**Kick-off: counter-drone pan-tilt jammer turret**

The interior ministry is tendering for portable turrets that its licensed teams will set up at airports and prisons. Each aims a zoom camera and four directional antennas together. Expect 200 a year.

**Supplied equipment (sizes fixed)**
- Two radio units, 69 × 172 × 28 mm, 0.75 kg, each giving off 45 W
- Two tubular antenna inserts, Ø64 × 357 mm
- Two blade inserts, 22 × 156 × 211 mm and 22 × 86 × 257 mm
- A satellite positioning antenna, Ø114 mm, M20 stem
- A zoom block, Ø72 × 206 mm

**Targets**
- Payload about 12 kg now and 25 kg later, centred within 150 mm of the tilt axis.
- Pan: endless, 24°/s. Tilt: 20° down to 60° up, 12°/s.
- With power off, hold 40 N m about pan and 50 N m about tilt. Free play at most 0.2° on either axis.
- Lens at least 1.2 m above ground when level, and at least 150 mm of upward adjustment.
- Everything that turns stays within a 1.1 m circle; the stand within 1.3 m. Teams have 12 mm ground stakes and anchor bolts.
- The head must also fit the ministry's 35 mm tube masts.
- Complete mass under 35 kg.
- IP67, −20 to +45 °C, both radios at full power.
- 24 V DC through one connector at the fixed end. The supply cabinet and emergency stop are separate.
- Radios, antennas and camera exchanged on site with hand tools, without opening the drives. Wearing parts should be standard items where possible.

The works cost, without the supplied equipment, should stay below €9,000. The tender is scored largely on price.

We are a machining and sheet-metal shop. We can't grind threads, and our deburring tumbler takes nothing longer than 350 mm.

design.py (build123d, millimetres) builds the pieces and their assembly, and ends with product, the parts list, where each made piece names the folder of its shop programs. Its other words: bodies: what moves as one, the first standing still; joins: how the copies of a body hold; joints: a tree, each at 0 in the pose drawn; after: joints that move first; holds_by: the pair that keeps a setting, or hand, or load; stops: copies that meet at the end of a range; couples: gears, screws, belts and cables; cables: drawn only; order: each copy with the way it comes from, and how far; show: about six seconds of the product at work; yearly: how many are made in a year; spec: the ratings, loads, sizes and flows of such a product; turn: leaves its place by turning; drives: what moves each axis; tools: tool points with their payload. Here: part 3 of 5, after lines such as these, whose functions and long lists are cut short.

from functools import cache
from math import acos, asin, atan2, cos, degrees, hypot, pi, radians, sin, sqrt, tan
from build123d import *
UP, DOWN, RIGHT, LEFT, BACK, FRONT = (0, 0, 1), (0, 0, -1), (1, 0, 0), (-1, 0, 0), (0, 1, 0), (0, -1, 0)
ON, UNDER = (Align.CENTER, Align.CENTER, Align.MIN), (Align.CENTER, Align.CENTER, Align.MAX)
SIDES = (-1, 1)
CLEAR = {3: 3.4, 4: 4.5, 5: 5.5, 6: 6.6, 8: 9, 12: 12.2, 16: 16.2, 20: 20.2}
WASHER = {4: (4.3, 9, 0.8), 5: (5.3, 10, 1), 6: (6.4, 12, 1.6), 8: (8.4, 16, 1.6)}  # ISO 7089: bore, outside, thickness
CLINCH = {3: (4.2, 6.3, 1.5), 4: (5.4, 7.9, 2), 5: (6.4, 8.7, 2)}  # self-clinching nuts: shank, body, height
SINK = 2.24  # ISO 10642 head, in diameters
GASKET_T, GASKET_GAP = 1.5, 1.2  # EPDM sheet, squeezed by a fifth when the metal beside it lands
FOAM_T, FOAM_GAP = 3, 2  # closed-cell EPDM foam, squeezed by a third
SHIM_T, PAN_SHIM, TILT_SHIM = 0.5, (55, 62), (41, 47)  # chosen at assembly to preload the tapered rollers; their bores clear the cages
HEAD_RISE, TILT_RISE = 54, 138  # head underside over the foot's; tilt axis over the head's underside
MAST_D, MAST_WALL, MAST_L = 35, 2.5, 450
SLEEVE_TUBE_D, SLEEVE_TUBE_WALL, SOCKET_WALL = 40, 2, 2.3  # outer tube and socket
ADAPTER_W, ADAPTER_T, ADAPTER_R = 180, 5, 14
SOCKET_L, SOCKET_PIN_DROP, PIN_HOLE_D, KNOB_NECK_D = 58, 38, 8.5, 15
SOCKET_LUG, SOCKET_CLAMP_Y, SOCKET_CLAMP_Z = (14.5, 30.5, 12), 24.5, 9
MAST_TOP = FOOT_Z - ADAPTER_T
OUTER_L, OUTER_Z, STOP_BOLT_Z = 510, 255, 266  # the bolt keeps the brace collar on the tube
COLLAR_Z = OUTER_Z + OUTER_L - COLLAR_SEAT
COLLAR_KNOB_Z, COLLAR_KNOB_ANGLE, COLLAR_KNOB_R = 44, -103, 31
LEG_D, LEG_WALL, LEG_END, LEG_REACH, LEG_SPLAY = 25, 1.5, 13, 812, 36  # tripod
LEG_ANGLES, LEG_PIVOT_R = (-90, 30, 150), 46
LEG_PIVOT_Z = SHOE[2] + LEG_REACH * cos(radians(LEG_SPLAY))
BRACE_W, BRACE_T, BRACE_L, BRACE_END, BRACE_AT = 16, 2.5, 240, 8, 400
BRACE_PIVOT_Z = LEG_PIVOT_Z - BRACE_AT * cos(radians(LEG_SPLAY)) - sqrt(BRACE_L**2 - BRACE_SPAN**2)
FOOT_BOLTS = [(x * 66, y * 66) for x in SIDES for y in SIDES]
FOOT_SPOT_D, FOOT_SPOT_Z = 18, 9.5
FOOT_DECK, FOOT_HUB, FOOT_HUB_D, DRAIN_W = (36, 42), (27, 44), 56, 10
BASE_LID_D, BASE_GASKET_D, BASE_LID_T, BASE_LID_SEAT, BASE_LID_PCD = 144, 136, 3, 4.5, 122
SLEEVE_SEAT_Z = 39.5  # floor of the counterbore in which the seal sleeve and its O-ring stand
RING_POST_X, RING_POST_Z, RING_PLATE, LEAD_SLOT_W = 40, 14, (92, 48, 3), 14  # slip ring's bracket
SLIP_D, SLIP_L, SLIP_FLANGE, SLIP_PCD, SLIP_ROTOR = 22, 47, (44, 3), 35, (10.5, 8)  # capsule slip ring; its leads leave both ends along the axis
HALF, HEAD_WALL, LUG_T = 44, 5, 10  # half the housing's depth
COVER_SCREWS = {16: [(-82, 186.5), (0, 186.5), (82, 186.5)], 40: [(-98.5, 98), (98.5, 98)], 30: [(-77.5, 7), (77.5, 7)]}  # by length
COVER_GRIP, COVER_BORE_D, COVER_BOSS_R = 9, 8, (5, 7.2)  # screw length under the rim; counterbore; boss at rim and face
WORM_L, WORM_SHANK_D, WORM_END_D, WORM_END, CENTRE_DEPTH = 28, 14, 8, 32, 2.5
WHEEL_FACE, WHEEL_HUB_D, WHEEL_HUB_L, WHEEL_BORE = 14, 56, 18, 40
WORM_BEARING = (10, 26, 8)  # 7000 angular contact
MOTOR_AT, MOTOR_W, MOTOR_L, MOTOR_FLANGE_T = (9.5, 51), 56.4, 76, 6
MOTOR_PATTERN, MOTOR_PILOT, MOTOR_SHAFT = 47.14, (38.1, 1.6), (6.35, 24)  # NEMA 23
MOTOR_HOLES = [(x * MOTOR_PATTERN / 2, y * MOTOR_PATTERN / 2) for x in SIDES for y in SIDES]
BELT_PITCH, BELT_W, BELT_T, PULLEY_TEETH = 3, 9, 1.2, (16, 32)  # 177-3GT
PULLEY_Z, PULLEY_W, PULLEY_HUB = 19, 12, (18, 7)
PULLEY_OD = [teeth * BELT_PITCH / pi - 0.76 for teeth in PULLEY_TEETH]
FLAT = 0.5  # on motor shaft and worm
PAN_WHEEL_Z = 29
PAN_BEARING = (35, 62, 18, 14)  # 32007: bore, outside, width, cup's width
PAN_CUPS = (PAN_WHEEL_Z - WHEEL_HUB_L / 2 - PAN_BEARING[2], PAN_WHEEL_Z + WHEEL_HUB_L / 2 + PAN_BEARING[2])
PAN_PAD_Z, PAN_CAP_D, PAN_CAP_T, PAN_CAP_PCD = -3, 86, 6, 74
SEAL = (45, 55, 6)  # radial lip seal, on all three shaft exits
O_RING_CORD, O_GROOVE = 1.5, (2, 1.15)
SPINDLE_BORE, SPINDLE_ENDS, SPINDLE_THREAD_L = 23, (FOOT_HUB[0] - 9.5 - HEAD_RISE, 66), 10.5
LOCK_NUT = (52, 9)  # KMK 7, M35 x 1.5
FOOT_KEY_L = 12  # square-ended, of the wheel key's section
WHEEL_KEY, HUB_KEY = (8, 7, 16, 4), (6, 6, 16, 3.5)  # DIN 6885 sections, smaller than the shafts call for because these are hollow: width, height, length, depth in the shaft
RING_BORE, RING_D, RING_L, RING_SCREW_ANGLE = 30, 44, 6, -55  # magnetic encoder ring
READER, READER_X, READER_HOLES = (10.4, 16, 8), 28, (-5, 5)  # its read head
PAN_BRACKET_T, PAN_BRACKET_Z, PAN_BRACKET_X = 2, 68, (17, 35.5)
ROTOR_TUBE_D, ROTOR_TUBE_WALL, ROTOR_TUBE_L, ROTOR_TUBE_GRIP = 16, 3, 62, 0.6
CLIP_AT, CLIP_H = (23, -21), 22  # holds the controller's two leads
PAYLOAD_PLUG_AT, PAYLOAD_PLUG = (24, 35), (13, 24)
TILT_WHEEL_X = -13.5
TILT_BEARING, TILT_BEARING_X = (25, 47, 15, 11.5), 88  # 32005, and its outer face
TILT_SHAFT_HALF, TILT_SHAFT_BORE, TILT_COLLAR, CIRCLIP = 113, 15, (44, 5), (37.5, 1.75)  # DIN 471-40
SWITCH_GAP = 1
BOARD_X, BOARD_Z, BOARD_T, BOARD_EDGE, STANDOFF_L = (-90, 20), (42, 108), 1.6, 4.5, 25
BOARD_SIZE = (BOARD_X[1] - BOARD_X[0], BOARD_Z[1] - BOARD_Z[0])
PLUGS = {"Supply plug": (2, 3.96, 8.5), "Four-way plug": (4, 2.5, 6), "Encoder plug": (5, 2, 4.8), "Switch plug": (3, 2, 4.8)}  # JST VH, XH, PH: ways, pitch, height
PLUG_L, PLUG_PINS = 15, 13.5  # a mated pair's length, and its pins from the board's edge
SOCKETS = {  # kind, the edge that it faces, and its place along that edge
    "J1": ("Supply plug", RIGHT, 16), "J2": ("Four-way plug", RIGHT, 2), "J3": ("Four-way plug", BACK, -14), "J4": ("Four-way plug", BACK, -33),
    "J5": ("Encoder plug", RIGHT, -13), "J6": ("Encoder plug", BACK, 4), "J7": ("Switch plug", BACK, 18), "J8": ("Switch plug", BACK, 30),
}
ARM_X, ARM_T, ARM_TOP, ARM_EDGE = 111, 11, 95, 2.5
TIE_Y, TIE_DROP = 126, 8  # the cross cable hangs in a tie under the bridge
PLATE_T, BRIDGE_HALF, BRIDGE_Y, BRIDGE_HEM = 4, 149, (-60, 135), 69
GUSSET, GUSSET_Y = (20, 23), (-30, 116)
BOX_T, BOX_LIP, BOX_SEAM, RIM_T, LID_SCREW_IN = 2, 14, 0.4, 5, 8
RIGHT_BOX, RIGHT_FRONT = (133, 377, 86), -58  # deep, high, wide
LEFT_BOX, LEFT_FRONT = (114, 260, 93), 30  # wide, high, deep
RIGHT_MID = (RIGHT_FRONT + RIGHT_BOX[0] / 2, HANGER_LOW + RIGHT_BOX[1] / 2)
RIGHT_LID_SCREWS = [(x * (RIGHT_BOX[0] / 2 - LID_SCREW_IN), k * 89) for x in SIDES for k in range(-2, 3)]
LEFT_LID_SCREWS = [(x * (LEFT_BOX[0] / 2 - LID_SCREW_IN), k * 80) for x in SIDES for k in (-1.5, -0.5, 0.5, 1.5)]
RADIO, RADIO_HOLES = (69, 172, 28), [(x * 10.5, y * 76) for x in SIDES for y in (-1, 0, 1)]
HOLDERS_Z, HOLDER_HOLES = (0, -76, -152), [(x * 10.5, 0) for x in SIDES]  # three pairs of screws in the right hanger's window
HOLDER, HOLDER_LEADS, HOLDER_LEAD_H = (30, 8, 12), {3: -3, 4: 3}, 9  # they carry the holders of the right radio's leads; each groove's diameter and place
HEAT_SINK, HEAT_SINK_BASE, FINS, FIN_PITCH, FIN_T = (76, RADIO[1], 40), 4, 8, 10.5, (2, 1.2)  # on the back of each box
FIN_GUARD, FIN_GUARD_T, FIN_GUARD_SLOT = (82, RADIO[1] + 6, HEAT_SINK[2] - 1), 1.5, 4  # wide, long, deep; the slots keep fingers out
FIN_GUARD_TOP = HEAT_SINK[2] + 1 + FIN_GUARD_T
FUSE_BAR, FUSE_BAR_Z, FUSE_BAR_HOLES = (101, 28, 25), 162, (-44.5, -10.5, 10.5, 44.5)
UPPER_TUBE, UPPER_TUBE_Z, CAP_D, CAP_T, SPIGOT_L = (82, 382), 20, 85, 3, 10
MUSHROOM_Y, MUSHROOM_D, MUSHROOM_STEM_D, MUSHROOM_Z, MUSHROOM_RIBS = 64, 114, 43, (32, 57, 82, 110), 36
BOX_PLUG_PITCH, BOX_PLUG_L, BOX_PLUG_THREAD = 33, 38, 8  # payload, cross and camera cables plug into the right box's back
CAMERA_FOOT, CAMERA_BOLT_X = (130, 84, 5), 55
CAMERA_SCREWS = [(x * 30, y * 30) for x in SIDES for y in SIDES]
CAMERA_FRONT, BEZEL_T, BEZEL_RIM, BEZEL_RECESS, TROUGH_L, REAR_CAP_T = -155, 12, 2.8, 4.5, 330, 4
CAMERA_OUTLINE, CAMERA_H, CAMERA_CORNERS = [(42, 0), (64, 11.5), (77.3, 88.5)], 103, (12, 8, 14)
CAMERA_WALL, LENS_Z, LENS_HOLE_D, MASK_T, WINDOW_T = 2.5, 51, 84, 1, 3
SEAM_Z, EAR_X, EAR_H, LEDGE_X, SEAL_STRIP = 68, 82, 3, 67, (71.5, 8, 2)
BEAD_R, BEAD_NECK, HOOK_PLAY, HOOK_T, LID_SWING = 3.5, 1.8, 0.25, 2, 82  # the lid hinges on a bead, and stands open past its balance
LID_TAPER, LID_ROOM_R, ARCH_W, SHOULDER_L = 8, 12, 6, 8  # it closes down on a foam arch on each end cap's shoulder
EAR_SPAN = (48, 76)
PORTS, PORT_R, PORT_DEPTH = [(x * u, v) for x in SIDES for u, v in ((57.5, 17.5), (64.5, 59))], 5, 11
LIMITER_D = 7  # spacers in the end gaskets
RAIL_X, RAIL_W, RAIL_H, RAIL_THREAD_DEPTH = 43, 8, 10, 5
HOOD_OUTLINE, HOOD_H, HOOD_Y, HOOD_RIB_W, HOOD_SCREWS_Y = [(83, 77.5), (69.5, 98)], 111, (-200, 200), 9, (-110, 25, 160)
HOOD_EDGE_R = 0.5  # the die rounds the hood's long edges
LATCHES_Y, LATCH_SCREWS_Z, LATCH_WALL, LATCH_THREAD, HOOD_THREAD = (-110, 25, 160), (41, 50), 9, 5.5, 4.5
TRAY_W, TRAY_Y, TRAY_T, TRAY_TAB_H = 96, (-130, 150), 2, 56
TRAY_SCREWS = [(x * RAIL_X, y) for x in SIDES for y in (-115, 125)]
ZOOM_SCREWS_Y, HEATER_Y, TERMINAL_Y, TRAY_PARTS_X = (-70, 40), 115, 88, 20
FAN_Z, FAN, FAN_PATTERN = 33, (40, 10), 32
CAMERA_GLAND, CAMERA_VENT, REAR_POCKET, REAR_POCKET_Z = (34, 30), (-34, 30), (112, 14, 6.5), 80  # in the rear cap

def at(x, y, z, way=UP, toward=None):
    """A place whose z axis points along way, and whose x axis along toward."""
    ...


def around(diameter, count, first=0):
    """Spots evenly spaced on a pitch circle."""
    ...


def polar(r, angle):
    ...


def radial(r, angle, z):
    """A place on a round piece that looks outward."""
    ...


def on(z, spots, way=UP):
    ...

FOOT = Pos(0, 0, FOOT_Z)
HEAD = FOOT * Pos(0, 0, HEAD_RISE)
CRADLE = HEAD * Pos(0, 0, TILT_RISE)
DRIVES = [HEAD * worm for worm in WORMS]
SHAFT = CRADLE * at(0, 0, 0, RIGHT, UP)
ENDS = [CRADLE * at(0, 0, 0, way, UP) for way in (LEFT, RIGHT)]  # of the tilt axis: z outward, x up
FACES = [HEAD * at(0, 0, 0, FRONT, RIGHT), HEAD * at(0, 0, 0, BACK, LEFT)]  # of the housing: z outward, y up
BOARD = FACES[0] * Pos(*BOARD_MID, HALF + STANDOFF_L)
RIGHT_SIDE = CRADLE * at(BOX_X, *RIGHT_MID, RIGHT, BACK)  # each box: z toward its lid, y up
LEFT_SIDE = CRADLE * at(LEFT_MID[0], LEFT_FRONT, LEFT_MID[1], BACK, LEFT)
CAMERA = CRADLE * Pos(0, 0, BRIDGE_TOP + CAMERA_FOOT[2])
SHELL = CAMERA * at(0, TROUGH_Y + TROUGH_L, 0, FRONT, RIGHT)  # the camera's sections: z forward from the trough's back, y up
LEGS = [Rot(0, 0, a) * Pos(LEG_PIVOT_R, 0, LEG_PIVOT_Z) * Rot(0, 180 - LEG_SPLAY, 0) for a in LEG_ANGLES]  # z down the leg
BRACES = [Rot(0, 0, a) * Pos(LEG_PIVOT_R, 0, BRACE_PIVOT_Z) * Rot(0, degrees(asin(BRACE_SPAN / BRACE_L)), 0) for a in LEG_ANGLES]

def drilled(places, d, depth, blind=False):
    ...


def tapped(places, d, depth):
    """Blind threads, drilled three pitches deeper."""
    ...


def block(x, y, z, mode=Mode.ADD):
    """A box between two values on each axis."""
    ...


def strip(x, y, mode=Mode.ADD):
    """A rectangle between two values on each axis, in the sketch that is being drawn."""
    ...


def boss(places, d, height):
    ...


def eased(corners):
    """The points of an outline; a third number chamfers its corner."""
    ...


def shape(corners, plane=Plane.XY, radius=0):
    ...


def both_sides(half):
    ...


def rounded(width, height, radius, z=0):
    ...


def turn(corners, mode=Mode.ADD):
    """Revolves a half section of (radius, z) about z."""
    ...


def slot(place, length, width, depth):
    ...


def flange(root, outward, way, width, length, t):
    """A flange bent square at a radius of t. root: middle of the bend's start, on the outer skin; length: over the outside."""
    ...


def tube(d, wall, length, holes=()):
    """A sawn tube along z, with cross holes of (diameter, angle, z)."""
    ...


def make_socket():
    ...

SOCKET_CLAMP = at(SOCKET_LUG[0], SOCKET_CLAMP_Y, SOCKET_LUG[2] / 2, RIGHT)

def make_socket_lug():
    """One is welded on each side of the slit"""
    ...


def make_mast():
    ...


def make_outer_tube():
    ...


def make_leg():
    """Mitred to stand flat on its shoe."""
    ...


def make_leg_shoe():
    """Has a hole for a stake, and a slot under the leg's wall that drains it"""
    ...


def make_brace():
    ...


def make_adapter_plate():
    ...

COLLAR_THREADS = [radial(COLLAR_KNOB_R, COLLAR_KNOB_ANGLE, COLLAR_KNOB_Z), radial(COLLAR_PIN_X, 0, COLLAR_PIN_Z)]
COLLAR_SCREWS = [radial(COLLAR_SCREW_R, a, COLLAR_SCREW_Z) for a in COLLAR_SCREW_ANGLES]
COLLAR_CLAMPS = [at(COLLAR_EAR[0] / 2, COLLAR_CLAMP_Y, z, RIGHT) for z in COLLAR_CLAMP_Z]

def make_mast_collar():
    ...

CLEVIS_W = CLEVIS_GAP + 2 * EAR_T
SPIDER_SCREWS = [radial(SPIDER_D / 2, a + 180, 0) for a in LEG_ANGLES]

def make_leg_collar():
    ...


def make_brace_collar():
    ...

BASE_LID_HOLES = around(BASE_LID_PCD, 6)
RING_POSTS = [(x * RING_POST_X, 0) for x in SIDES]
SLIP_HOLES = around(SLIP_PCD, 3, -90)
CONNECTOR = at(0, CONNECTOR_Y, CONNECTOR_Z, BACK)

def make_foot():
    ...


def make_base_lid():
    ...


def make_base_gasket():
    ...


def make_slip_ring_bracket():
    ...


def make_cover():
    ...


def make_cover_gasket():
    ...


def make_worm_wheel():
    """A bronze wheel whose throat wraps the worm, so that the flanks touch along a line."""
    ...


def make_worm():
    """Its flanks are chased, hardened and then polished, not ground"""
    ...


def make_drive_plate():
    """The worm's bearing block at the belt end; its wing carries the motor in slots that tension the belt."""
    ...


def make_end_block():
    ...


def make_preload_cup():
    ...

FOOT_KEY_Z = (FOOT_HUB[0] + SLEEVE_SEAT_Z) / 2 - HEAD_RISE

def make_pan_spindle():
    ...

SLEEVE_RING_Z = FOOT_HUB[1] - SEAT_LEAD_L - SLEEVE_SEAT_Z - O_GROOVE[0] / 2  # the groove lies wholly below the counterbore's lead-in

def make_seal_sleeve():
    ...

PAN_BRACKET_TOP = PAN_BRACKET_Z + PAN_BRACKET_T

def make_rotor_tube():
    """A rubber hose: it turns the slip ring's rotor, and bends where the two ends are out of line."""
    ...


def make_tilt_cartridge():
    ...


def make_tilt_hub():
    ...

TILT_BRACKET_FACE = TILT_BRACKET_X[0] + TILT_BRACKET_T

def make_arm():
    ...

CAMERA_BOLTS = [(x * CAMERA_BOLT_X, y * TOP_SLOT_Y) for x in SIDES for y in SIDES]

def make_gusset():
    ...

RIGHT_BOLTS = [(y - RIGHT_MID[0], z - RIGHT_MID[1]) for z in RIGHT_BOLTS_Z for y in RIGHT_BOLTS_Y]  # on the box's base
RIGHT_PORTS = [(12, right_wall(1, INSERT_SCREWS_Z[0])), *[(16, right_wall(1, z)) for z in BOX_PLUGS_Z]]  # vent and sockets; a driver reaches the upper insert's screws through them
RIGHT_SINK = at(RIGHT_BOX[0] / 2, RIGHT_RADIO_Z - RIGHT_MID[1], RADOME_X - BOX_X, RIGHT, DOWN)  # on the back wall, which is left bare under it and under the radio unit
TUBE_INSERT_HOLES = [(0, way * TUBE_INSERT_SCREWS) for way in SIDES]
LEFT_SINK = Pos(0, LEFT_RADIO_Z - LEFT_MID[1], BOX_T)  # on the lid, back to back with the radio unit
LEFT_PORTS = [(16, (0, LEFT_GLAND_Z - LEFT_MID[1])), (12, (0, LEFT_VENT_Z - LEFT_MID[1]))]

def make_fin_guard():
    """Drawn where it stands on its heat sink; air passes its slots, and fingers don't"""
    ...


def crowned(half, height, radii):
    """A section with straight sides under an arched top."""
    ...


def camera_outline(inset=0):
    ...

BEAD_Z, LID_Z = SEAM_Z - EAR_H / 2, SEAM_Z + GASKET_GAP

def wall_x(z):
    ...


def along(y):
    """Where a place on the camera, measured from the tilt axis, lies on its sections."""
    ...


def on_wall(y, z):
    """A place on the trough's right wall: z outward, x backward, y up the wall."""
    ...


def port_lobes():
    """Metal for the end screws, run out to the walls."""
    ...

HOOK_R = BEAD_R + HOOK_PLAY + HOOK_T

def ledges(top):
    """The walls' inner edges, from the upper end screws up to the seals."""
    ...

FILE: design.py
def hood_section():
    (x0, y0), (x1, y1) = HOOD_OUTLINE
    with BuildSketch() as sketch:
        add(crowned([(2 * x0 - x1, 2 * y0 - y1), (x1, y1)], HOOD_H, (0, 15)))
        offset(amount=-CAMERA_WALL, mode=Mode.SUBTRACT)
        strip((-2 * x0, 2 * x0), (0, y0 + 0.5), Mode.SUBTRACT)
        fillet(sketch.vertices().group_by(Axis.Y)[0], HOOD_EDGE_R)
    return sketch.sketch


LIP_X, LIP_H = (86.5, 88.5), 5  # outside the hood's edge, so that the latches' bails lift off it


def lid_room(inset=0):
    """The inside of the lid, which narrows upward so that it lifts straight off the arch seals."""
    side = lambda z: (wall_x(LID_Z) - CAMERA_WALL - (z - LID_Z) * tan(radians(LID_TAPER)), z)
    with BuildSketch() as sketch:
        add(crowned([side(LENS_Z), side(CAMERA_OUTLINE[2][1])], CAMERA_H - CAMERA_WALL, (0, LID_ROOM_R)))
        if inset:
            offset(amount=-inset)
        strip((-EAR_X, EAR_X), (0, LID_Z), Mode.SUBTRACT)
    return sketch.sketch


def lid_hook():
    """Wraps the bead; its tip meets the bead's neck when the lid is open."""
    neck, reach = BEAD_NECK / 2, 2 * HOOK_R
    tip = [tuple(Vector(x, -neck).rotate(Axis.Z, -LID_SWING))[:2] for x in (reach, 0)]
    with BuildSketch() as sketch:
        Circle(HOOK_R)
        add(shape([(0, neck + HOOK_PLAY), (reach, neck + HOOK_PLAY), (reach, -reach), *tip][::-1]), mode=Mode.SUBTRACT)
    return Pos(-EAR_X, BEAD_Z) * sketch.sketch


def lid_section():
    with BuildSketch() as sketch:
        add(camera_outline())
        strip((-EAR_X, LIP_X[1]), (LID_Z, LID_Z + CAMERA_WALL))
        strip((-HOOD_RIB_W / 2, HOOD_RIB_W / 2), (CAMERA_H - 1, HOOD_H - CAMERA_WALL - 0.04))
        add(lid_room(), mode=Mode.SUBTRACT)
        strip((-EAR_X, EAR_X), (-1, LID_Z), Mode.SUBTRACT)
        strip(LIP_X, (LID_Z, LID_Z + LIP_H))  # the latches hook behind this lip
        add(lid_hook())
        with Locations((-EAR_X, BEAD_Z)):
            Circle(BEAD_R + HOOK_PLAY, mode=Mode.SUBTRACT)
    return sketch.sketch


def hood_screws(z):
    return [at(0, z, along(y), BACK) for y in HOOD_SCREWS_Y]


def make_camera_lid():
    with BuildPart() as part:
        extrude(lid_section(), TROUGH_L)
        tapped(hood_screws(HOOD_H - CAMERA_WALL), 3, HOOD_THREAD)
    return part.part


def make_camera_hood():
    with BuildPart() as part:
        extrude(Pos(0, 0, along(HOOD_Y[1])) * hood_section(), HOOD_Y[1] - HOOD_Y[0])
        drilled(hood_screws(HOOD_H), CLEAR[3], 4)
    return part.part


def make_lid_seal():
    with BuildPart() as part:
        Box(SEAL_STRIP[1], TROUGH_L, SEAL_STRIP[2], align=ON)
    return part.part


def make_arch_seal():
    """Glued on an end cap's shoulder; it stands at its free thickness."""
    with BuildPart() as part:
        extrude(lid_room(FOAM_GAP - FOAM_T), ARCH_W)
        extrude(lid_room(FOAM_GAP), ARCH_W, mode=Mode.SUBTRACT)
    return part.part


def make_camera_gasket():
    """Seals the trough's end only, and stops under the end cap's shoulder."""
    with BuildPart() as part:
        with BuildSketch():
            add(camera_outline())
            add(camera_outline(4.5), mode=Mode.SUBTRACT)
            strip((-EAR_X, EAR_X), (LID_Z, CAMERA_H + 1), Mode.SUBTRACT)
            add(port_lobes())
            ledges(LID_Z)
        extrude(amount=GASKET_T)
        drilled(on(GASKET_T, PORTS), LIMITER_D + 0.2, GASKET_T)
    return part.part


BEZEL_FLOOR, BEZEL_SINK = BEZEL_T - BEZEL_RECESS, 2.5


def end_outline():
    """The housing's outline with an ear on each side, which closes the ends of hinge and seam."""
    low, high = EAR_SPAN
    with BuildSketch() as sketch:
        add(camera_outline())
        add(shape(both_sides([(wall_x(low) - 2, low), (EAR_X + 2, SEAM_Z - EAR_H), (EAR_X + 2, LID_Z + 1), (wall_x(high) - 4, high)])))
        fillet([v for v in sketch.vertices() if low < v.Y < high], 3)
    return sketch.sketch


def make_camera_bezel():
    with BuildPart() as part:
        extrude(end_outline(), BEZEL_T)
        extrude(lid_room(FOAM_GAP), -SHOULDER_L)
        extrude(Pos(0, 0, BEZEL_FLOOR) * camera_outline(BEZEL_RIM), BEZEL_RECESS, mode=Mode.SUBTRACT)
        drilled([at(0, LENS_Z, BEZEL_T)], LENS_HOLE_D + 2, BEZEL_T + SHOULDER_L)
        drilled(on(BEZEL_FLOOR, PORTS), CLEAR[4], BEZEL_FLOOR)
        drilled(on(BEZEL_T, PORTS), 8, BEZEL_RECESS + BEZEL_SINK)
    return part.part


def make_window_mask():
    with BuildPart() as part:
        extrude(camera_outline(BEZEL_RIM + 0.2), MASK_T)
        drilled([at(0, LENS_Z, MASK_T)], LENS_HOLE_D, MASK_T)
    return part.part


def rear_pocket():
    return Pos(0, REAR_POCKET_Z) * rounded(*REAR_POCKET, REAR_CAP_T)


REAR_PORTS = [(16, CAMERA_GLAND), (12, CAMERA_VENT)]


def make_camera_rear_cap():
    with BuildPart() as part:
        extrude(end_outline(), REAR_CAP_T)
        extrude(lid_room(FOAM_GAP), REAR_CAP_T + SHOULDER_L)
        extrude(rear_pocket(), SHOULDER_L, mode=Mode.SUBTRACT)
        drilled(on(REAR_CAP_T, PORTS), CLEAR[4], REAR_CAP_T)
        for d, spot in REAR_PORTS:
            drilled([at(*spot, REAR_CAP_T)], d, REAR_CAP_T)
    return part.part


def make_camera_foot():
    w, l, t = CAMERA_FOOT
    with BuildPart() as part:
        extrude(rounded(w, l, 6), t)
        drilled(on(t, CAMERA_BOLTS), 5, t)  # tapped: the trough covers the bolts' heads, so they serve as studs
        drilled(on(t, CAMERA_SCREWS), 4, t)
    return part.part


TRAY_THREADS = [(x * TRAY_PARTS_X, y) for y in (HEATER_Y, TERMINAL_Y) for x in SIDES]
FAN_HOLES = [(way * FAN_PATTERN / 2, way * FAN_PATTERN / 2) for way in SIDES]
FAN_SEAT = at(0, TRAY_Y[1] + 2 * TRAY_T, FAN_Z, BACK, LEFT)
TRAY_NUTS = on(0, TRAY_THREADS, DOWN) + [FAN_SEAT * place for place in on(-TRAY_T, FAN_HOLES, DOWN)]


def make_camera_tray():
    t = TRAY_T
    with BuildPart() as part:
        block((-TRAY_W / 2, TRAY_W / 2), TRAY_Y, (0, t))
        flange((0, TRAY_Y[1], 0), BACK, UP, FAN[0] + 6, TRAY_TAB_H, t)
        drilled(on(t, TRAY_SCREWS), CLEAR[3], t)
        drilled(on(t, [(0, y) for y in ZOOM_SCREWS_Y]), CLEAR[5], t)
        drilled(TRAY_NUTS, CLINCH[3][0], t)
        drilled([FAN_SEAT], FAN[0] - 4, t)
    return part.part


# Standard parts
def hexagon(flats, z):
    with BuildSketch(Plane.XY.offset(z[0])) as sketch:
        RegularPolygon(flats / 2, 6, major_radius=False)
    return sketch.sketch, z[1] - z[0]


def shank(d, length):
    return [(d / 2, 0), (d / 2, -length, 0.12 * d), (0, -length)]


@cache
def make_cap_screw(d, length):
    head, key = {3: (5.5, 2.5), 4: (7, 3), 5: (8.5, 4), 6: (10, 5)}[d]
    with BuildPart() as part:
        turn([(0, d), (head / 2, d, 0.09 * d), (head / 2, 0), *shank(d, length)])
        extrude(*hexagon(key, (0.45 * d, d)), mode=Mode.SUBTRACT)
    return part.part


@cache
def make_button_screw(d, length):
    r, h, key = 0.95 * d, 0.55 * d, {3: 2, 4: 2.5, 5: 3}[d]
    with BuildPart() as part:
        with BuildSketch(Plane.XZ):
            with BuildLine():
                Polyline(eased([(r, 0.15 * h), (r, 0), *shank(d, length), (0, h), (0.42 * r, h)]))
                RadiusArc((0.42 * r, h), (r, 0.15 * h), 1.2 * r)
            make_face()
        revolve(axis=Axis.Z)
        extrude(*hexagon(key, (0.3 * h, h)), mode=Mode.SUBTRACT)
    return part.part


@cache
def make_sunk_screw(d, length):
    with BuildPart() as part:
        turn([(0, 0), (SINK * d / 2, 0), (d / 2, (1 - SINK) * d / 2), *shank(d, length)[1:]])
        extrude(*hexagon({3: 2, 4: 2.5}[d], (-0.44 * d, 0)), mode=Mode.SUBTRACT)
    return part.part


@cache
def make_set_screw(d, length):
    with BuildPart() as part:
        turn([(0, 0), *shank(d, length)])
        extrude(*hexagon(d / 2, (-2, 0)), mode=Mode.SUBTRACT)
    return part.part


def hex_head(flats, height):
    extrude(*hexagon(flats, (0, height)))
    turn([(0, 0), (flats / 2, 0), (flats / 2 + height / 2, height / 2), (flats / 2, height), (0, height)], Mode.INTERSECT)


@cache
def make_hex_bolt(d, length):
    with BuildPart() as part:
        hex_head(*{6: (10, 4), 8: (13, 5.3)}[d])
        turn([(0, 0), *shank(d, length)])
    return part.part


@cache
def make_nut(d, flats, height, insert=0):
    with BuildPart() as part:
        hex_head(flats, height)
        if insert:
            turn([(0, height), (0.47 * flats, height), (0.4 * flats, height + insert), (0, height + insert)])
        drilled([at(0, 0, height + insert)], d, height + insert)
    return part.part


@cache
def make_washer(d):
    bore, outside, t = WASHER[d]
    return tube(outside, (outside - bore) / 2, t)


@cache
def make_clinch_nut(d):
    neck, body, height = CLINCH[d]
    with BuildPart() as part:
        turn([(d / 2, -0.9), (neck / 2, -0.9), (neck / 2, 0), (body / 2, 0), (body / 2, height), (d / 2, height)])
    return part.part


BLIND_NUT_H, BLIND_NUT_THREAD = 9, 7


@cache
def make_blind_nut(d):
    """A self-clinching nut with a closed end, which keeps water out of the box."""
    neck, body, _ = CLINCH[d]
    with BuildPart() as part:
        turn([(d / 2, -0.9), (neck / 2, -0.9), (neck / 2, 0), (body / 2, 0), (body / 2, BLIND_NUT_H, 1), (0, BLIND_NUT_H), (0, BLIND_NUT_THREAD), (d / 2, BLIND_NUT_THREAD)])
    return part.part


def make_dowel(d, length):
    with BuildPart() as part:
        turn([(0, 0), (d / 2, 0, d / 10), (d / 2, length, d / 10), (0, length)])
    return part.part


def make_key(key):
    with BuildPart() as part:
        with BuildSketch():
            SlotOverall(key[2], key[0])
        extrude(amount=key[1])
    return part.part


def make_foot_key():
    with BuildPart() as part:
        Box(FOOT_KEY_L, *WHEEL_KEY[:2], align=ON)
    return part.part


def make_o_ring(bore, cord=O_RING_CORD):
    with BuildPart() as part:
        Torus((bore + cord) / 2, cord / 2)
    return part.part


def make_shim(bore, outside):
    return tube(outside - 0.2, (outside - bore - 0.2) / 2, SHIM_T)


def make_limiter():
    return tube(LIMITER_D, (LIMITER_D - WASHER[4][0]) / 2, GASKET_GAP)


def make_fin_guard_spacer():
    return tube(LIMITER_D, (LIMITER_D - WASHER[4][0]) / 2, FIN_GUARD_TOP - FIN_GUARD_T - HEAT_SINK_BASE)


def make_cable_clip():
    with BuildPart() as part:
        extrude(*hexagon(6, (0, CLIP_H - 3.6)))
        boss([at(0, -3.5, CLIP_H, BACK)], 10, 7)
        drilled([at(0, 3.5, CLIP_H, BACK)], 6.4, 7)
        drilled([at(0, 0, 0, DOWN)], 3, 8)
    return part.part


def make_payload_plug():
    """A keyed in-line plug and socket on a post, as one piece"""
    d, length = PAYLOAD_PLUG
    with BuildPart() as part:
        extrude(*hexagon(6, (0, CLIP_H)))
        boss([at(0, -length / 2, CLIP_H, BACK)], d, length)
        drilled([at(0, 0, 0, DOWN)], 3, 8)
    return part.part


def make_cable_tie():
    """A tie on an adhesive saddle; z points down from the bridge."""
    with BuildPart() as part:
        Box(16, 12, 2, align=ON)
        boss([at(-2.5, 0, TIE_DROP, RIGHT)], 11, 5)
        block((-2.5, 2.5), (-2.5, 2.5), (1, TIE_DROP + 10))
        block((-1.5, 1.5), (-0.6, 0.6), (TIE_DROP + 10, TIE_DROP + 16))
        drilled([at(2.5, 0, TIE_DROP, RIGHT)], 8.2, 5)
    return part.part


def make_lip_seal():
    bore, r, w = SEAL[0] / 2, SEAL[1] / 2, SEAL[2]
    with BuildPart() as part:
        turn([(r, 0, 0.4), (r, w), (bore + 0.5, w), (bore + 0.8, 3), (bore - 0.2, 1.5), (bore + 0.8, 0.5), (bore + 2, 0.5), (bore + 2, w - 1.5), (r - 1.5, w - 1.5), (r - 1.5, 0)])
    return part.part


def race(size, z):
    """The radius of a tapered bearing's raceway, z from the cup's back."""
    return size[1] / 2 - 5.2 + z * 0.24


def make_cup(size):
    with BuildPart() as part:
        turn([(race(size, 0), 0), (size[1] / 2, 0, 0.8), (size[1] / 2, size[3], 0.3), (race(size, size[3]), size[3])])
    return part.part


def make_cone(size):
    bore, width, rollers = size[0] / 2, size[2], race(size, size[3]) - 0.03
    with BuildPart() as part:
        turn([(bore, 0, 0.6), (bore + 4, 0), (bore + 4, 1.5), (race(size, 1.5) - 0.03, 1.5), (rollers, size[3]), (rollers, width - 1.5), (bore + 6, width - 1.5), (bore + 6, width), (bore, width, 0.8)])
    return part.part


def make_worm_bearing_ring(outer):
    bore, outside, width = WORM_BEARING
    with BuildPart() as part:
        if outer:
            turn([(7.6, 0.5), (10.5, 0.5), (10.5, 0), (outside / 2, 0, 0.4), (outside / 2, width, 0.4), (10.5, width), (10.5, width - 0.5), (7.6, width - 0.5)])
        else:
            turn([(bore / 2, 0, 0.4), (7.55, 0), (7.55, width), (bore / 2, width, 0.4)])
    return part.part


def make_lock_nut():
    outside, height = LOCK_NUT
    with BuildPart() as part:
        turn([(PAN_BEARING[0] / 2, 0), (outside / 2, 0), (outside / 2, height, 2), (PAN_BEARING[0] / 2, height)])
        with PolarLocations(outside / 2, 4):
            Box(4, 5, 3 * height, mode=Mode.SUBTRACT)
    return part.part


def make_circlip():
    with BuildPart() as part:
        with BuildSketch():
            with Locations((-0.8, 0)):
                Circle(CIRCLIP[0] / 2 + 3.6)
            with Locations((CIRCLIP[0] / 2 + 3, 0)):
                RectangleRounded(7, 15, 2)
                Rectangle(10, 3, mode=Mode.SUBTRACT)
            Circle(CIRCLIP[0] / 2, mode=Mode.SUBTRACT)
        extrude(amount=CIRCLIP[1])
    return part.part


def make_gland():
    with BuildPart() as part:
        extrude(*hexagon(19, (0, 3.5)))
        turn([(4, -8), (8, -8), (8, 0), (7.6, 0), (7.6, 5.5), (10.6, 5.5), (10.6, 19), (10, 21), (7.6, 25), (4, 25)])
        drilled([at(0, 0, 25)], 10, 33)
    return part.part


def make_box_plug():
    """A panel socket with its keyed plug screwed on, as one piece"""
    with BuildPart() as part:
        extrude(*hexagon(19, (0, 3)))
        turn([(0, -BOX_PLUG_THREAD), (8, -BOX_PLUG_THREAD), (8, 5), (10.5, 5, 0.8), (10.5, 16, 0.8), (9, 16), (9, BOX_PLUG_L - 8), (6.5, BOX_PLUG_L), (0, BOX_PLUG_L)])
    return part.part


def make_vent():
    with BuildPart() as part:
        extrude(*hexagon(15, (0, 3)))
        turn([(0, -7), (6, -7), (6, 3), (7.5, 3), (7.5, 6, 1), (0, 6)])
    return part.part


def make_blanking_plug():
    with BuildPart() as part:
        turn([(0, -8), (8, -8), (8, 0), (10, 0), (10, 3, 1), (0, 3)])
        extrude(*hexagon(8, (-2, 3)), mode=Mode.SUBTRACT)
    return part.part


def make_grommet():
    """Seals on the cable at its inner end, and flares to let it bend."""
    with BuildPart() as part:
        turn([(3, -7), (8, -7), (8, 0), (10, 0), (10, 2, 0.5), (7.8, 2), (6.4, 0), (3.6, -5), (3, -5.5)])
    return part.part


ELBOW_DROP, ELBOW_REACH, ELBOW_THREAD = 34, 36, 11

def make_elbow():
    """A panel socket with its angled plug screwed on, as one piece; the conduit leaves along y"""
    with BuildPart() as part:
        turn([(0, -ELBOW_THREAD), (8, -ELBOW_THREAD), (8, 0), (12, 0), (12, 20, 3), (8, 20), (8, ELBOW_DROP), (0, ELBOW_DROP)])
        with Locations((0, 0, ELBOW_DROP)):
            Sphere(9.5)
        boss([at(0, 0, ELBOW_DROP, BACK)], 17, ELBOW_REACH)
        drilled([at(0, 0, -ELBOW_THREAD, DOWN)], 10, ELBOW_THREAD + 5)
        drilled([at(0, ELBOW_REACH, ELBOW_DROP, BACK)], 11, 5)
    return part.part


def make_connector():
    with BuildPart() as part:
        turn([(0, -10), (10, -10), (10, 0), (13, 0), (13, 3, 0.5), (11.5, 3), (11.5, 18, 0.8), (9, 18), (9, 6), (0, 6)])
        block((-1, 1), (8, 9.5), (6, 17))
        boss(on(6, around(13, 11) + around(6.4, 5) + [(0, 0)]), 1, 8)
    return part.part


def make_round_knob(length, d, height):
    with BuildPart() as part:
        turn([(0, height), (d / 2, height, 2), (d / 2, 8, 2), (KNOB_NECK_D / 2, 8), (KNOB_NECK_D / 2, 0), *shank(8, length)])
        with Locations(*on(8, around(d + 3, 8))):
            Cylinder(2.5, height, align=ON, mode=Mode.SUBTRACT)
    return part.part


def make_wing_knob():
    with BuildPart() as part:
        with BuildSketch(Plane.XY.offset(8)):
            SlotOverall(58, 18)
        extrude(amount=13)
        fillet(part.edges(), 4)
        turn([(0, 9), (9, 9), (9, 0), *shank(8, 16)])
    return part.part


def make_tube_plug(d, wall):
    """Closes a leg's upper end against rain"""
    bore = d / 2 - wall
    ribs = [corner for z in (2, 5, 8) for corner in ((bore - 1, z), (bore + 0.3, z), (bore - 1, z + 1))]
    with BuildPart() as part:
        turn([(0, -3), (d / 2, -3, 1), (d / 2, 0), (bore - 1, 0), *ribs, (bore - 3, 9), (bore - 3, 0), (0, 0)])
    return part.part


def make_stator():
    notch, (pilot_d, pilot_h) = 9.4, MOTOR_PILOT
    with BuildPart() as part:
        extrude(rounded(MOTOR_W, MOTOR_W, 4.6), -MOTOR_L)
        with Locations(*[(x * MOTOR_W / 2, y * MOTOR_W / 2, -MOTOR_FLANGE_T) for x in SIDES for y in SIDES]):
            Box(2 * notch, 2 * notch, MOTOR_L, align=UNDER, mode=Mode.SUBTRACT)
        boss([Pos()], pilot_d, pilot_h)
        drilled(on(0, MOTOR_HOLES), 4, MOTOR_FLANGE_T)
        drilled([at(0, 0, pilot_h)], MOTOR_SHAFT[0] + 0.06, MOTOR_L - 2)
    return part.part


def make_rotor():
    d, length = MOTOR_SHAFT
    with BuildPart() as part:
        turn([(0, length), (d / 2, length, 0.3), (d / 2, 3.65 - MOTOR_L), (0, 3.65 - MOTOR_L)])
        block((d / 2 - FLAT, d), (-d, d), (4, length), Mode.SUBTRACT)
    return part.part


PULLEY_SCREW_Z = PULLEY_W / 2 + PULLEY_HUB[1] / 2


def make_pulley(size, bore, way):
    """A toothed pulley about its belt's middle, with its hub toward way. Only the small one has flanges, so the large one slides into the belt."""
    r, w, (hub_d, hub_l) = PULLEY_OD[size] / 2, PULLEY_W / 2, PULLEY_HUB
    with BuildPart() as part:
        with BuildSketch():
            Circle(r)
            with PolarLocations(r - 0.3, PULLEY_TEETH[size]):
                Circle(0.9, mode=Mode.SUBTRACT)
        extrude(amount=w, both=True)
        if size == 0:
            boss([Pos(0, 0, w - 1), Pos(0, 0, -w)], 2 * r + 5, 1)
        boss([at(0, 0, way * w, (0, 0, way))], hub_d, hub_l)
        Cylinder(bore / 2, 4 * PULLEY_W, mode=Mode.SUBTRACT)
        drilled([radial(hub_d / 2, 0, way * PULLEY_SCREW_Z)], 4, hub_d / 2)
    return part.part


def belt_side(grow):
    small, large = (od / 2 + grow for od in PULLEY_OD)
    line, spread = degrees(atan2(MOTOR_AT[1], MOTOR_AT[0])), degrees(acos((large - small) / hypot(*MOTOR_AT)))
    worm = lambda angle: Vector(polar(large, line + angle))
    motor = lambda angle: Vector(MOTOR_AT) + Vector(polar(small, line + angle))
    with BuildSketch() as sketch:
        with BuildLine():
            ThreePointArc(motor(-spread), motor(0), motor(spread))
            Line(motor(spread), worm(spread))
            ThreePointArc(worm(spread), worm(180), worm(-spread))
            Line(worm(-spread), motor(-spread))
        make_face()
    return sketch.sketch


def make_belt():
    with BuildPart() as part:
        extrude(belt_side(BELT_T), BELT_W / 2, both=True)
        extrude(belt_side(0.01), BELT_W / 2, both=True, mode=Mode.SUBTRACT)
    return part.part


def make_slip_stator():
    (flange_d, flange_t), r = SLIP_FLANGE, SLIP_D / 2
    with BuildPart() as part:
        turn([(0, 0), (flange_d / 2, 0), (flange_d / 2, flange_t), (r, flange_t), (r, SLIP_L), (0, SLIP_L)])
        drilled(on(flange_t, SLIP_HOLES), 3, flange_t)
        drilled([at(0, 0, SLIP_L)], SLIP_ROTOR[0] + 0.06, 4)
        drilled([at(0, 0, SLIP_L - 4)], SLIP_ROTOR[0] + 4.06, SLIP_L - 8)
    return part.part


def make_slip_rotor():
    r, top = SLIP_ROTOR[0] / 2, SLIP_L + SLIP_ROTOR[1]
    with BuildPart() as part:
        turn([(0, 4.05), (r + 2, 4.05), (r + 2, SLIP_L - 4.05), (r, SLIP_L - 4.05), (r, top, 0.8), (0, top)])
    return part.part


def make_encoder_ring():
    with BuildPart() as part:
        turn([(RING_BORE / 2, 0, 0.5), (RING_D / 2, 0), (RING_D / 2, RING_L), (RING_BORE / 2, RING_L, 0.5)])
        drilled([radial(RING_D / 2, RING_SCREW_ANGLE, RING_L / 2)], 3, RING_D / 2)
    return part.part


def make_reader():
    with BuildPart() as part:
        Box(*READER, align=ON)
        drilled(on(0, [(0, y) for y in READER_HOLES], DOWN), 3, READER[2] - 1)
    return part.part


SWITCH_L = 30


def make_limit_switch():
    with BuildPart() as part:
        turn([(0, 0), (4, 0, 0.5), (4, SWITCH_L, 0.5), (0, SWITCH_L)])
    return part.part


def make_standoff():
    with BuildPart() as part:
        extrude(*hexagon(5.5, (0, STANDOFF_L)))
        turn([(0, 0), *shank(3, 6)])
        drilled([at(0, 0, STANDOFF_L)], 3, 8)
    return part.part


def make_plug(kind):
    """A keyed plug and its side-entry socket, as one piece; the wires leave at the origin, along x"""
    ways, pitch, height = PLUGS[kind]
    w = (ways + 1) * pitch / 2
    with BuildPart() as part:
        block((-PLUG_L, -4), (-w, w), (0, height))
        block((-4, 0), (0.8 - w, w - 0.8), (0.6, height - 1))
        block((-4, -1), (-1, 1), (height - 1, height))
    return part.part


def socket_place(ref):
    _, way, spot = SOCKETS[ref]
    return at(BOARD_SIZE[0] / 2, spot, BOARD_T, UP, RIGHT) if way == RIGHT else at(spot, BOARD_SIZE[1] / 2, BOARD_T, UP, BACK)


RADIO_SOCKETS = {"upper": 60, "supply": 0, "lower": -60}
RADIO_SOCKET_H = 8


def make_radio():
    with BuildPart() as part:
        extrude(rounded(*RADIO[:2], 4), RADIO[2])
        drilled(on(0, RADIO_HOLES, DOWN), 4, 8)
        boss(on(RADIO[2], [(0, y) for y in RADIO_SOCKETS.values()]), 9, RADIO_SOCKET_H)
    return part.part


def make_heat_sink():
    (width, length, height), (root, tip), base = HEAT_SINK, FIN_T, HEAT_SINK_BASE
    with BuildPart() as part:
        with BuildSketch(Plane.XZ):
            strip((-width / 2, width / 2), (0, base))
            with GridLocations(FIN_PITCH, 0, FINS, 1):
                Polygon((root / 2, base), (tip / 2, height), (-tip / 2, height), (-root / 2, base), align=None)
        extrude(amount=length / 2, both=True)
        drilled(on(base, RADIO_HOLES), CLEAR[4], base)
    return part.part


def make_lead_holder():
    """The leads are pushed into its grooves from above."""
    length, width, height = HOLDER
    with BuildPart() as part:
        extrude(rounded(length, width, 2), height)
        for d, x in HOLDER_LEADS.items():
            drilled([at(x, width / 2, HOLDER_LEAD_H, BACK)], d + 0.2, width)
            block((x - 0.4 * d, x + 0.4 * d), (-width / 2, width / 2), (HOLDER_LEAD_H, height), Mode.SUBTRACT)
        drilled(on(0, HOLDER_HOLES, DOWN), 4, 8)
    return part.part


def make_fuse_bar():
    with BuildPart() as part:
        extrude(rounded(*FUSE_BAR[:2], 2), FUSE_BAR[2] - 8)
        with Locations((0, 0, FUSE_BAR[2] - 8)):
            with GridLocations(24, 0, 4, 1):
                Box(19, 6, 8, align=ON)
        drilled(on(0, [(x, 0) for x in FUSE_BAR_HOLES], DOWN), 4, 8)
    return part.part


INSERT_FOOT, INSERT_SOCKET = 12, 16


def make_blade_insert(sizes):
    reach = sizes["screws"] + 8
    with BuildPart() as part:
        extrude(rounded(22, 2 * reach, 5), INSERT_FOOT)
        loft([rounded(14, 2 * reach - 4, 4, INSERT_FOOT), rounded(10, reach, 4, sizes["length"] - 25)])
        boss([at(0, 0, 0, DOWN)], 9, INSERT_SOCKET)
        drilled(on(0, [(0, way * sizes["screws"]) for way in SIDES], DOWN), 5, INSERT_FOOT - 1)
    return part.part


def make_tube_insert():
    with BuildPart() as part:
        turn([(0, -INSERT_SOCKET), (4.5, -INSERT_SOCKET), (4.5, 0), (32, 0), (32, INSERT_FOOT), (18, INSERT_FOOT), (18, UPPER_TUBE[1] - 25, 3), (0, UPPER_TUBE[1] - 25)])
        drilled(on(0, TUBE_INSERT_HOLES, DOWN), 5, INSERT_FOOT - 1)
    return part.part


def make_mushroom():
    (neck, skirt, rim, top), r, stem = MUSHROOM_Z, MUSHROOM_D / 2, MUSHROOM_STEM_D / 2
    with BuildPart() as part:
        with BuildSketch(Plane.XZ):
            with BuildLine():
                Polyline((0, top), (0, -10), (10, -10), (10, 0), (stem, 0), (stem, neck), (r - 1, skirt - 2), (r, skirt), (r, rim), (r - 4, rim))
                RadiusArc((0, top), (r - 4, rim), ((r - 4) ** 2 + (top - rim) ** 2) / (2 * (top - rim)))
            make_face()
        revolve(axis=Axis.Z)
        with Locations((0, 0, skirt + 3)):
            with PolarLocations(r, MUSHROOM_RIBS):
                Box(2.4, 3.6, rim - skirt, align=ON, mode=Mode.SUBTRACT)
        with PolarLocations(stem + 0.8, 16):
            Cylinder(1.8, neck - 1, align=ON, mode=Mode.SUBTRACT)
    return part.part


def make_window():
    with BuildPart() as part:
        extrude(camera_outline(BEZEL_RIM + 0.5), WINDOW_T)
    return part.part


ZOOM_Y, ZOOM_AXIS, LENS_D, LENS_SEAT = (CAMERA_FRONT + 9, 60), LENS_Z - RAIL_H - TRAY_T, 54, 6


def make_zoom_camera():
    """Lies along z, which looks forward from the lens's rim; y is up."""
    length = ZOOM_Y[1] - ZOOM_Y[0]
    with BuildPart() as part:
        turn([(0, -LENS_SEAT), (LENS_D / 2, -LENS_SEAT), (LENS_D / 2, -3.95), (LENS_D / 2 - 1, -3.7), (LENS_D / 2 - 1, -3), (31, -3), (33, 0), (36, 0), (36, -45), (33, -48), (33, -130), (0, -130)])
        block((-30, 30), (-30, 30), (-length, -130))
        block((-15, 15), (-ZOOM_AXIS, -28), (-length, -60))
        drilled([at(0, -ZOOM_AXIS, ZOOM_Y[0] - y, FRONT) for y in ZOOM_SCREWS_Y], 5, 8)
    return part.part


def make_zoom_lens():
    with BuildPart() as part:
        with BuildSketch(Plane.XZ):
            with BuildLine():
                Polyline((0, -0.5), (0, -LENS_SEAT), (LENS_D / 2, -LENS_SEAT), (LENS_D / 2, -4))
                RadiusArc((0, -0.5), (LENS_D / 2, -4), 106)
            make_face()
        revolve(axis=Axis.Z)
    return part.part


def make_tray_unit(width, height):
    """A heater or a terminal strip, with a fixing ear at each end."""
    with BuildPart() as part:
        Box(2 * TRAY_PARTS_X + 10, width, 3, align=ON)
        Box(2 * TRAY_PARTS_X - 8, width, height, align=ON)
        drilled(on(3, [(x * TRAY_PARTS_X, 0) for x in SIDES]), CLEAR[3], 3)
    return part.part


def make_fan():
    w, t = FAN
    with BuildPart() as part:
        extrude(rounded(w, w, 3), t)
        drilled([at(0, 0, t)], w - 3, t)
        boss([Pos()], 20, t - 1)
        with PolarLocations(w / 2 - 6, 4):
            Box(11, 2, 2, align=ON)
        drilled(on(t, FAN_HOLES), CLEAR[3], t)
    return part.part


LATCH_T, LATCH_W, WIRE_D = 1.5, 14, 1.6
BAIL_PIVOT, BAIL_LIFT, BAIL_SWING = (-12, 3.5), 5, 25  # the pivot lies down the wall from the lower screw, and out from it


def make_latch():
    """A draw latch on the trough's wall. Its lever, which lifts the bail, is drawn shut, with a slot for the bail's travel"""
    wall, (y, z) = on_wall(0, LATCH_SCREWS_Z[0]).inverse(), BAIL_PIVOT
    with BuildPart() as part:
        block((-6, 6), (-14, 14), (0, LATCH_T))
        block((-LATCH_W / 2, LATCH_W / 2), (-27, -4.5), (LATCH_T, 5.5))
        drilled([wall * on_wall(0, z) * Pos(0, 0, LATCH_T) for z in LATCH_SCREWS_Z], CLEAR[3], LATCH_T)
        slot(at(LATCH_W / 2, y + BAIL_LIFT / 2, z, RIGHT, BACK), BAIL_LIFT + WIRE_D + 0.06, WIRE_D + 0.06, LATCH_W)
        with Locations(at(0, -25, 8.5, RIGHT)):
            Torus(4, 0.6)
    return part.part


def make_latch_bail():
    """The latch's wire loop, which hooks behind the lid's lip."""
    wall, half = on_wall(0, LATCH_SCREWS_Z[0]).inverse(), (LATCH_W + WIRE_D) / 2 + 0.6
    clear, inside, top = LIP_X[1] + WIRE_D / 2 + 0.3, LIP_X[0] - WIRE_D, LID_Z + LIP_H + WIRE_D / 2
    hook = [tuple((wall * Pos(x, z, along(0))).position)[1:] for x, z in ((clear, SEAM_Z - 3), (clear, top), (inside, top), (inside, LID_Z + CAMERA_WALL + WIRE_D / 2))]
    corners = [(0.5, *BAIL_PIVOT), *[(half, *corner) for corner in (BAIL_PIVOT, *hook)]]
    with BuildPart() as part:
        with BuildLine() as wire:
            FilletPolyline(corners + [(-x, y, z) for x, y, z in reversed(corners)], radius=1)
        with BuildSketch(Plane(wire.line @ 0, z_dir=wire.line % 0)):
            Circle(WIRE_D / 2)
        sweep(path=wire.line)
    return part.part


# Where the copies stand
FLIP = Rot(180, 0, 0)
lift = lambda z: Pos(0, 0, z)
STAND_COLLAR, LEG_COLLAR, BRACE_COLLAR = lift(COLLAR_Z), lift(LEG_PIVOT_Z), lift(BRACE_PIVOT_Z)
LEG_PINS = [leg * at(0, 0, 0, BACK) for leg in LEGS]
BRACE_PINS = [brace * at(0, 0, z, BACK) for brace in BRACES for z in (0, BRACE_L)]
SHOES = [Rot(0, 0, a) * Pos(LEG_PIVOT_R + LEG_REACH * sin(radians(LEG_SPLAY)), 0) for a in LEG_ANGLES]
STOP_BOLT = radial(SLEEVE_TUBE_D / 2, 0, STOP_BOLT_Z) * Rot(0, 0, 90)
SOCKET_PIN, SOCKET_NUT_H = at(0, -SLEEVE_TUBE_D / 2, MAST_TOP - SOCKET_PIN_DROP, FRONT), 6.5
SOCKET_LUGS = [lift(MAST_TOP - SOCKET_L + SOCKET_CLAMP_Z) * way * lift(-SOCKET_LUG[2] / 2) for way in (Rot(), Rot(0, 180, 0))]
BASE_LID = FOOT * at(0, 0, BASE_LID_SEAT - GASKET_GAP, DOWN, RIGHT)
SLIP_RING, RING_BRACKET = FOOT * lift(RING_POST_Z), FOOT * lift(RING_POST_Z - RING_PLATE[2])
PAN_CAP = HEAD * lift(PAN_PAD_Z - PAN_CAP_T)
PAN_BEARINGS = [HEAD * lift(PAN_CUPS[0]), HEAD * lift(PAN_CUPS[1]) * FLIP]
TILT_BEARINGS = [end * lift(TILT_BEARING_X) * FLIP for end in ENDS]
WHEELS = [HEAD * lift(PAN_WHEEL_Z), SHAFT * lift(TILT_WHEEL_X)]
RINGS = [HEAD * lift(SPINDLE_ENDS[1] - RING_L), SHAFT * lift(TILT_BRACKET_FACE + 1)]
READERS = [HEAD * at(READER_X, 0, PAN_BRACKET_Z, DOWN, RIGHT), HEAD * at(TILT_BRACKET_FACE, -READER_X, TILT_RISE, RIGHT, FRONT)]
SWITCH_X = TILT_WHEEL_X + WHEEL_FACE / 2 + 5 + SWITCH_GAP
BLOCKS = [drive * way * lift(HALF) for drive in DRIVES for way in (Rot(), FLIP)]  # drive plate, end block; pan, then tilt
MOTORS = [drive * Pos(*MOTOR_AT, HALF) for drive in DRIVES]
COVERS = [face * lift(HALF + GASKET_GAP) for face in FACES]
ARMS = [end * lift(ARM_X) for end in ENDS]
OUTLET = CRADLE * at(ARM_X + ARM_T, 0, 0, RIGHT, BACK)
GUSSETS = [CRADLE * at(x * (BRIDGE_HALF - PLATE_T), y + x * PLATE_T / 2, ARM_TOP, (0, -x, 0), (-x, 0, 0)) for x in SIDES for y in GUSSET_Y]
RIGHT_LID, LEFT_LID = RIGHT_SIDE * lift(RIGHT_BOX[2]), LEFT_SIDE * lift(LEFT_BOX[2])
RIGHT_NUTS = [RIGHT_SIDE * Pos(*spot, -PLATE_T * (2 if k < 2 else 1)) * FLIP for k, spot in enumerate(RIGHT_BOLTS)]
HEAT_SINKS = [RIGHT_SIDE * RIGHT_SINK, LEFT_LID * LEFT_SINK]
RADIOS = [sink * at(0, 0, -BOX_T, DOWN, LEFT) for sink in HEAT_SINKS]  # on heat-conducting paste; the sink's screws clamp the wall between the two
HOLDERS = [RIGHT_SIDE * Pos(0, z - RIGHT_MID[1], BOX_T) for z in HOLDERS_Z]
FUSES = RIGHT_SIDE * Pos(0, FUSE_BAR_Z - RIGHT_MID[1], BOX_T)
BOX_PORTS = [(d, RIGHT_SIDE * place) for d, place in RIGHT_PORTS] + [(d, LEFT_LID * Pos(*spot, BOX_T)) for d, spot in LEFT_PORTS]
ENTRIES, VENTS = ([place for size, place in BOX_PORTS if size == d] for d in (16, 12))  # three sockets and the left box's gland
LID_SCREWS = [RIGHT_LID * p for p in on(BOX_T, RIGHT_LID_SCREWS)] + [LEFT_LID * p for p in on(BOX_T, LEFT_LID_SCREWS)]
BEZEL, REAR_CAP = SHELL * lift(TROUGH_L + GASKET_GAP), SHELL * lift(-GASKET_GAP - REAR_CAP_T)
ZOOM = CAMERA * at(0, ZOOM_Y[0], LENS_Z, FRONT, RIGHT)
LATCHES = [SHELL * on_wall(y, LATCH_SCREWS_Z[0]) for y in LATCHES_Y]
CLIP, PAYLOAD_POST = (HEAD * Pos(*spot, PAN_BRACKET_TOP) for spot in (CLIP_AT, PAYLOAD_PLUG_AT))
SQUEEZE = (GASKET_T - GASKET_GAP) / 2  # gaskets and foam strips are drawn at their free thickness, in the middle of their gap
FOAM_SEAT, RIM_SEAT = lift(-(FOAM_T + FOAM_GAP) / 2), lift(-FOAM_GAP - RIM_T)  # under a box's lid


def behind(place, t):
    """The far side of a wall, looking the other way."""
    return place * lift(-t) * FLIP


if __name__ == "__main__":
    cap, button, washer, clinch = make_cap_screw, make_button_screw, make_washer, make_clinch_nut
    leg, shoe, brace, wheel, worm, heat_sink, bail = make_leg(), make_leg_shoe(), make_brace(), make_worm_wheel(), make_worm(), make_heat_sink(), make_latch_bail()
    cover, cover_gasket, cartridge, hub, arm, gusset = make_cover(), make_cover_gasket(), make_tilt_cartridge(), make_tilt_hub(), make_arm(), make_gusset()
    drive_plate, end_block, preload_cup, stator, rotor, belt = make_drive_plate(), make_end_block(), make_preload_cup(), make_stator(), make_rotor(), make_belt()
    motor_pulley, worm_pulley = make_pulley(0, MOTOR_SHAFT[0], -1), make_pulley(1, WORM_END_D, 1)
    wheel_key, hub_key, seal, gland, vent, latch = make_key(WHEEL_KEY), make_key(HUB_KEY), make_lip_seal(), make_gland(), make_vent(), make_latch()
    ring, reader, radio, camera_gasket, tube_insert, fin_guard = make_encoder_ring(), make_reader(), make_radio(), make_camera_gasket(), make_tube_insert(), make_fin_guard()
    plugs = lambda kind: [BOARD * socket_place(ref) * make_plug(kind) for ref in SOCKETS if SOCKETS[ref][0] == kind]
    cover_screws = lambda length: [c * Pos(*spot, length - COVER_GRIP) * cap(4, length) for c in COVERS for spot in COVER_SCREWS[length]]
    assembly = Compound(children=[
        lift(OUTER_Z) * make_outer_tube(),  # Outer tube-1
        STOP_BOLT * make_hex_bolt(6, 50),  # Stop bolt-1
        LEG_COLLAR * make_leg_collar(),  # Leg collar-1
        *[LEG_COLLAR * p * button(5, 10) for p in SPIDER_SCREWS],  # Leg collar screw
        BRACE_COLLAR * make_brace_collar(),  # Brace collar-1
        BRACE_COLLAR * radial(SLEEVE_TUBE_D / 2 + 16, LEG_ANGLES[0] + 180, 0) * make_round_knob(16, 32, 22),  # Brace knob-1
        *[p * lift(-LEG_END) * leg for p in LEGS],  # Leg
        *[p * shoe for p in SHOES],  # Leg shoe
        *[p * lift(-LEG_END) * make_tube_plug(LEG_D, LEG_WALL) for p in LEGS],  # Tube plug
        *[p * lift(CLEVIS_W / 2) * make_hex_bolt(6, 50) for p in LEG_PINS],  # Leg bolt
        *[p * at(0, y, 0, BACK, UP) * brace for p in BRACES for y in (LEG_D / 2, -LEG_D / 2 - BRACE_T)],  # Brace
        *[p * lift(LEG_D / 2 + BRACE_T) * make_hex_bolt(6, 40) for p in BRACE_PINS],  # Brace bolt
        *[behind(p, w / 2) * make_nut(6, 10, 5.2, 1.8) for pins, w in ((LEG_PINS, CLEVIS_W), (BRACE_PINS, LEG_D + 2 * BRACE_T)) for p in pins],  # Stand nut
        behind(STOP_BOLT, SLEEVE_TUBE_D) * make_nut(6, 10, 5.2, 1.8),  # Stand nut-10
        behind(SOCKET_LUGS[0] * SOCKET_CLAMP, 2 * SOCKET_LUG[0]) * make_nut(6, 10, 5.2, 1.8),  # Stand nut-11
        STAND_COLLAR * make_mast_collar(),  # Mast collar-1
        *[STAND_COLLAR * p * cap(6, 25) for p in COLLAR_CLAMPS],  # Collar clamp screw
        *[STAND_COLLAR * p * button(4, 6) for p in COLLAR_SCREWS],  # Mast collar screw
        lift(MAST_TOP - MAST_L) * make_mast(),  # Mast-1
        STAND_COLLAR * COLLAR_THREADS[1] * make_round_knob(50, 22, 21),  # Pin knob-1
        SOCKET_PIN * lift(SOCKET_NUT_H) * make_round_knob(20, 22, 21),  # Socket knob-1
        STAND_COLLAR * radial(MAST_D / 2 + 16, COLLAR_KNOB_ANGLE, COLLAR_KNOB_Z) * make_wing_knob(),  # Clamp knob-1
        lift(MAST_TOP - SOCKET_L) * make_socket(),  # Socket-1
        lift(MAST_TOP) * make_adapter_plate(),  # Adapter plate-1
        SOCKET_PIN * make_nut(8, 14, SOCKET_NUT_H),  # Socket nut-1
        *[p * make_socket_lug() for p in SOCKET_LUGS],  # Socket lug
        SOCKET_LUGS[0] * SOCKET_CLAMP * cap(6, 40),  # Socket clamp screw-1
        FOOT * make_foot(),  # Foot-1
        *[FOOT * p * washer(8) for p in on(FOOT_SPOT_Z, FOOT_BOLTS) + on(-ADAPTER_T, FOOT_BOLTS, DOWN)],  # Foot washer
        *[FOOT * p * make_hex_bolt(8, 35) for p in on(FOOT_SPOT_Z + WASHER[8][2], FOOT_BOLTS)],  # Foot bolt
        *[FOOT * p * make_nut(8, 13, 6.8, 2.4) for p in on(-ADAPTER_T - WASHER[8][2], FOOT_BOLTS, DOWN)],  # Foot nut
        FOOT * CONNECTOR * make_connector(),  # Connector-1
        FOOT * lift(BASE_LID_SEAT - GASKET_GAP - SQUEEZE) * make_base_gasket(),  # Base gasket-1
        BASE_LID * make_base_lid(),  # Base lid-1
        *[BASE_LID * p * make_sunk_screw(3, 10) for p in on(BASE_LID_T, BASE_LID_HOLES)],  # Base lid screw
        RING_BRACKET * make_slip_ring_bracket(),  # Slip ring bracket-1
        *[RING_BRACKET * p * button(4, 12) for p in on(0, RING_POSTS, DOWN)],  # Post screw
        SLIP_RING * make_slip_stator(),  # Slip ring-1
        SLIP_RING * make_slip_rotor(),  # Slip ring rotor-1
        *[RING_BRACKET * p * button(3, 6) for p in on(0, SLIP_HOLES, DOWN)],  # Slip ring screw
        HEAD * lift(PAN_BRACKET_TOP - ROTOR_TUBE_L) * make_rotor_tube(),  # Rotor tube-1
        HEAD * make_pan_spindle(),  # Pan spindle-1
        *[p * radial(WHEEL_BORE / 2 - WHEEL_KEY[3], 0, 0) * wheel_key for p in WHEELS],  # Key
        HEAD * radial(PAN_BEARING[0] / 2 - WHEEL_KEY[3], 0, FOOT_KEY_Z) * make_foot_key(),  # Foot key-1
        FOOT * lift(SLEEVE_SEAT_Z) * make_seal_sleeve(),  # Seal sleeve-1
        FOOT * lift(SLEEVE_SEAT_Z + SLEEVE_RING_Z) * make_o_ring(42.5),  # Sleeve O-ring-1
        FOOT * lift(FOOT_HUB[0]) * FLIP * make_lock_nut(),  # Lock nut-1
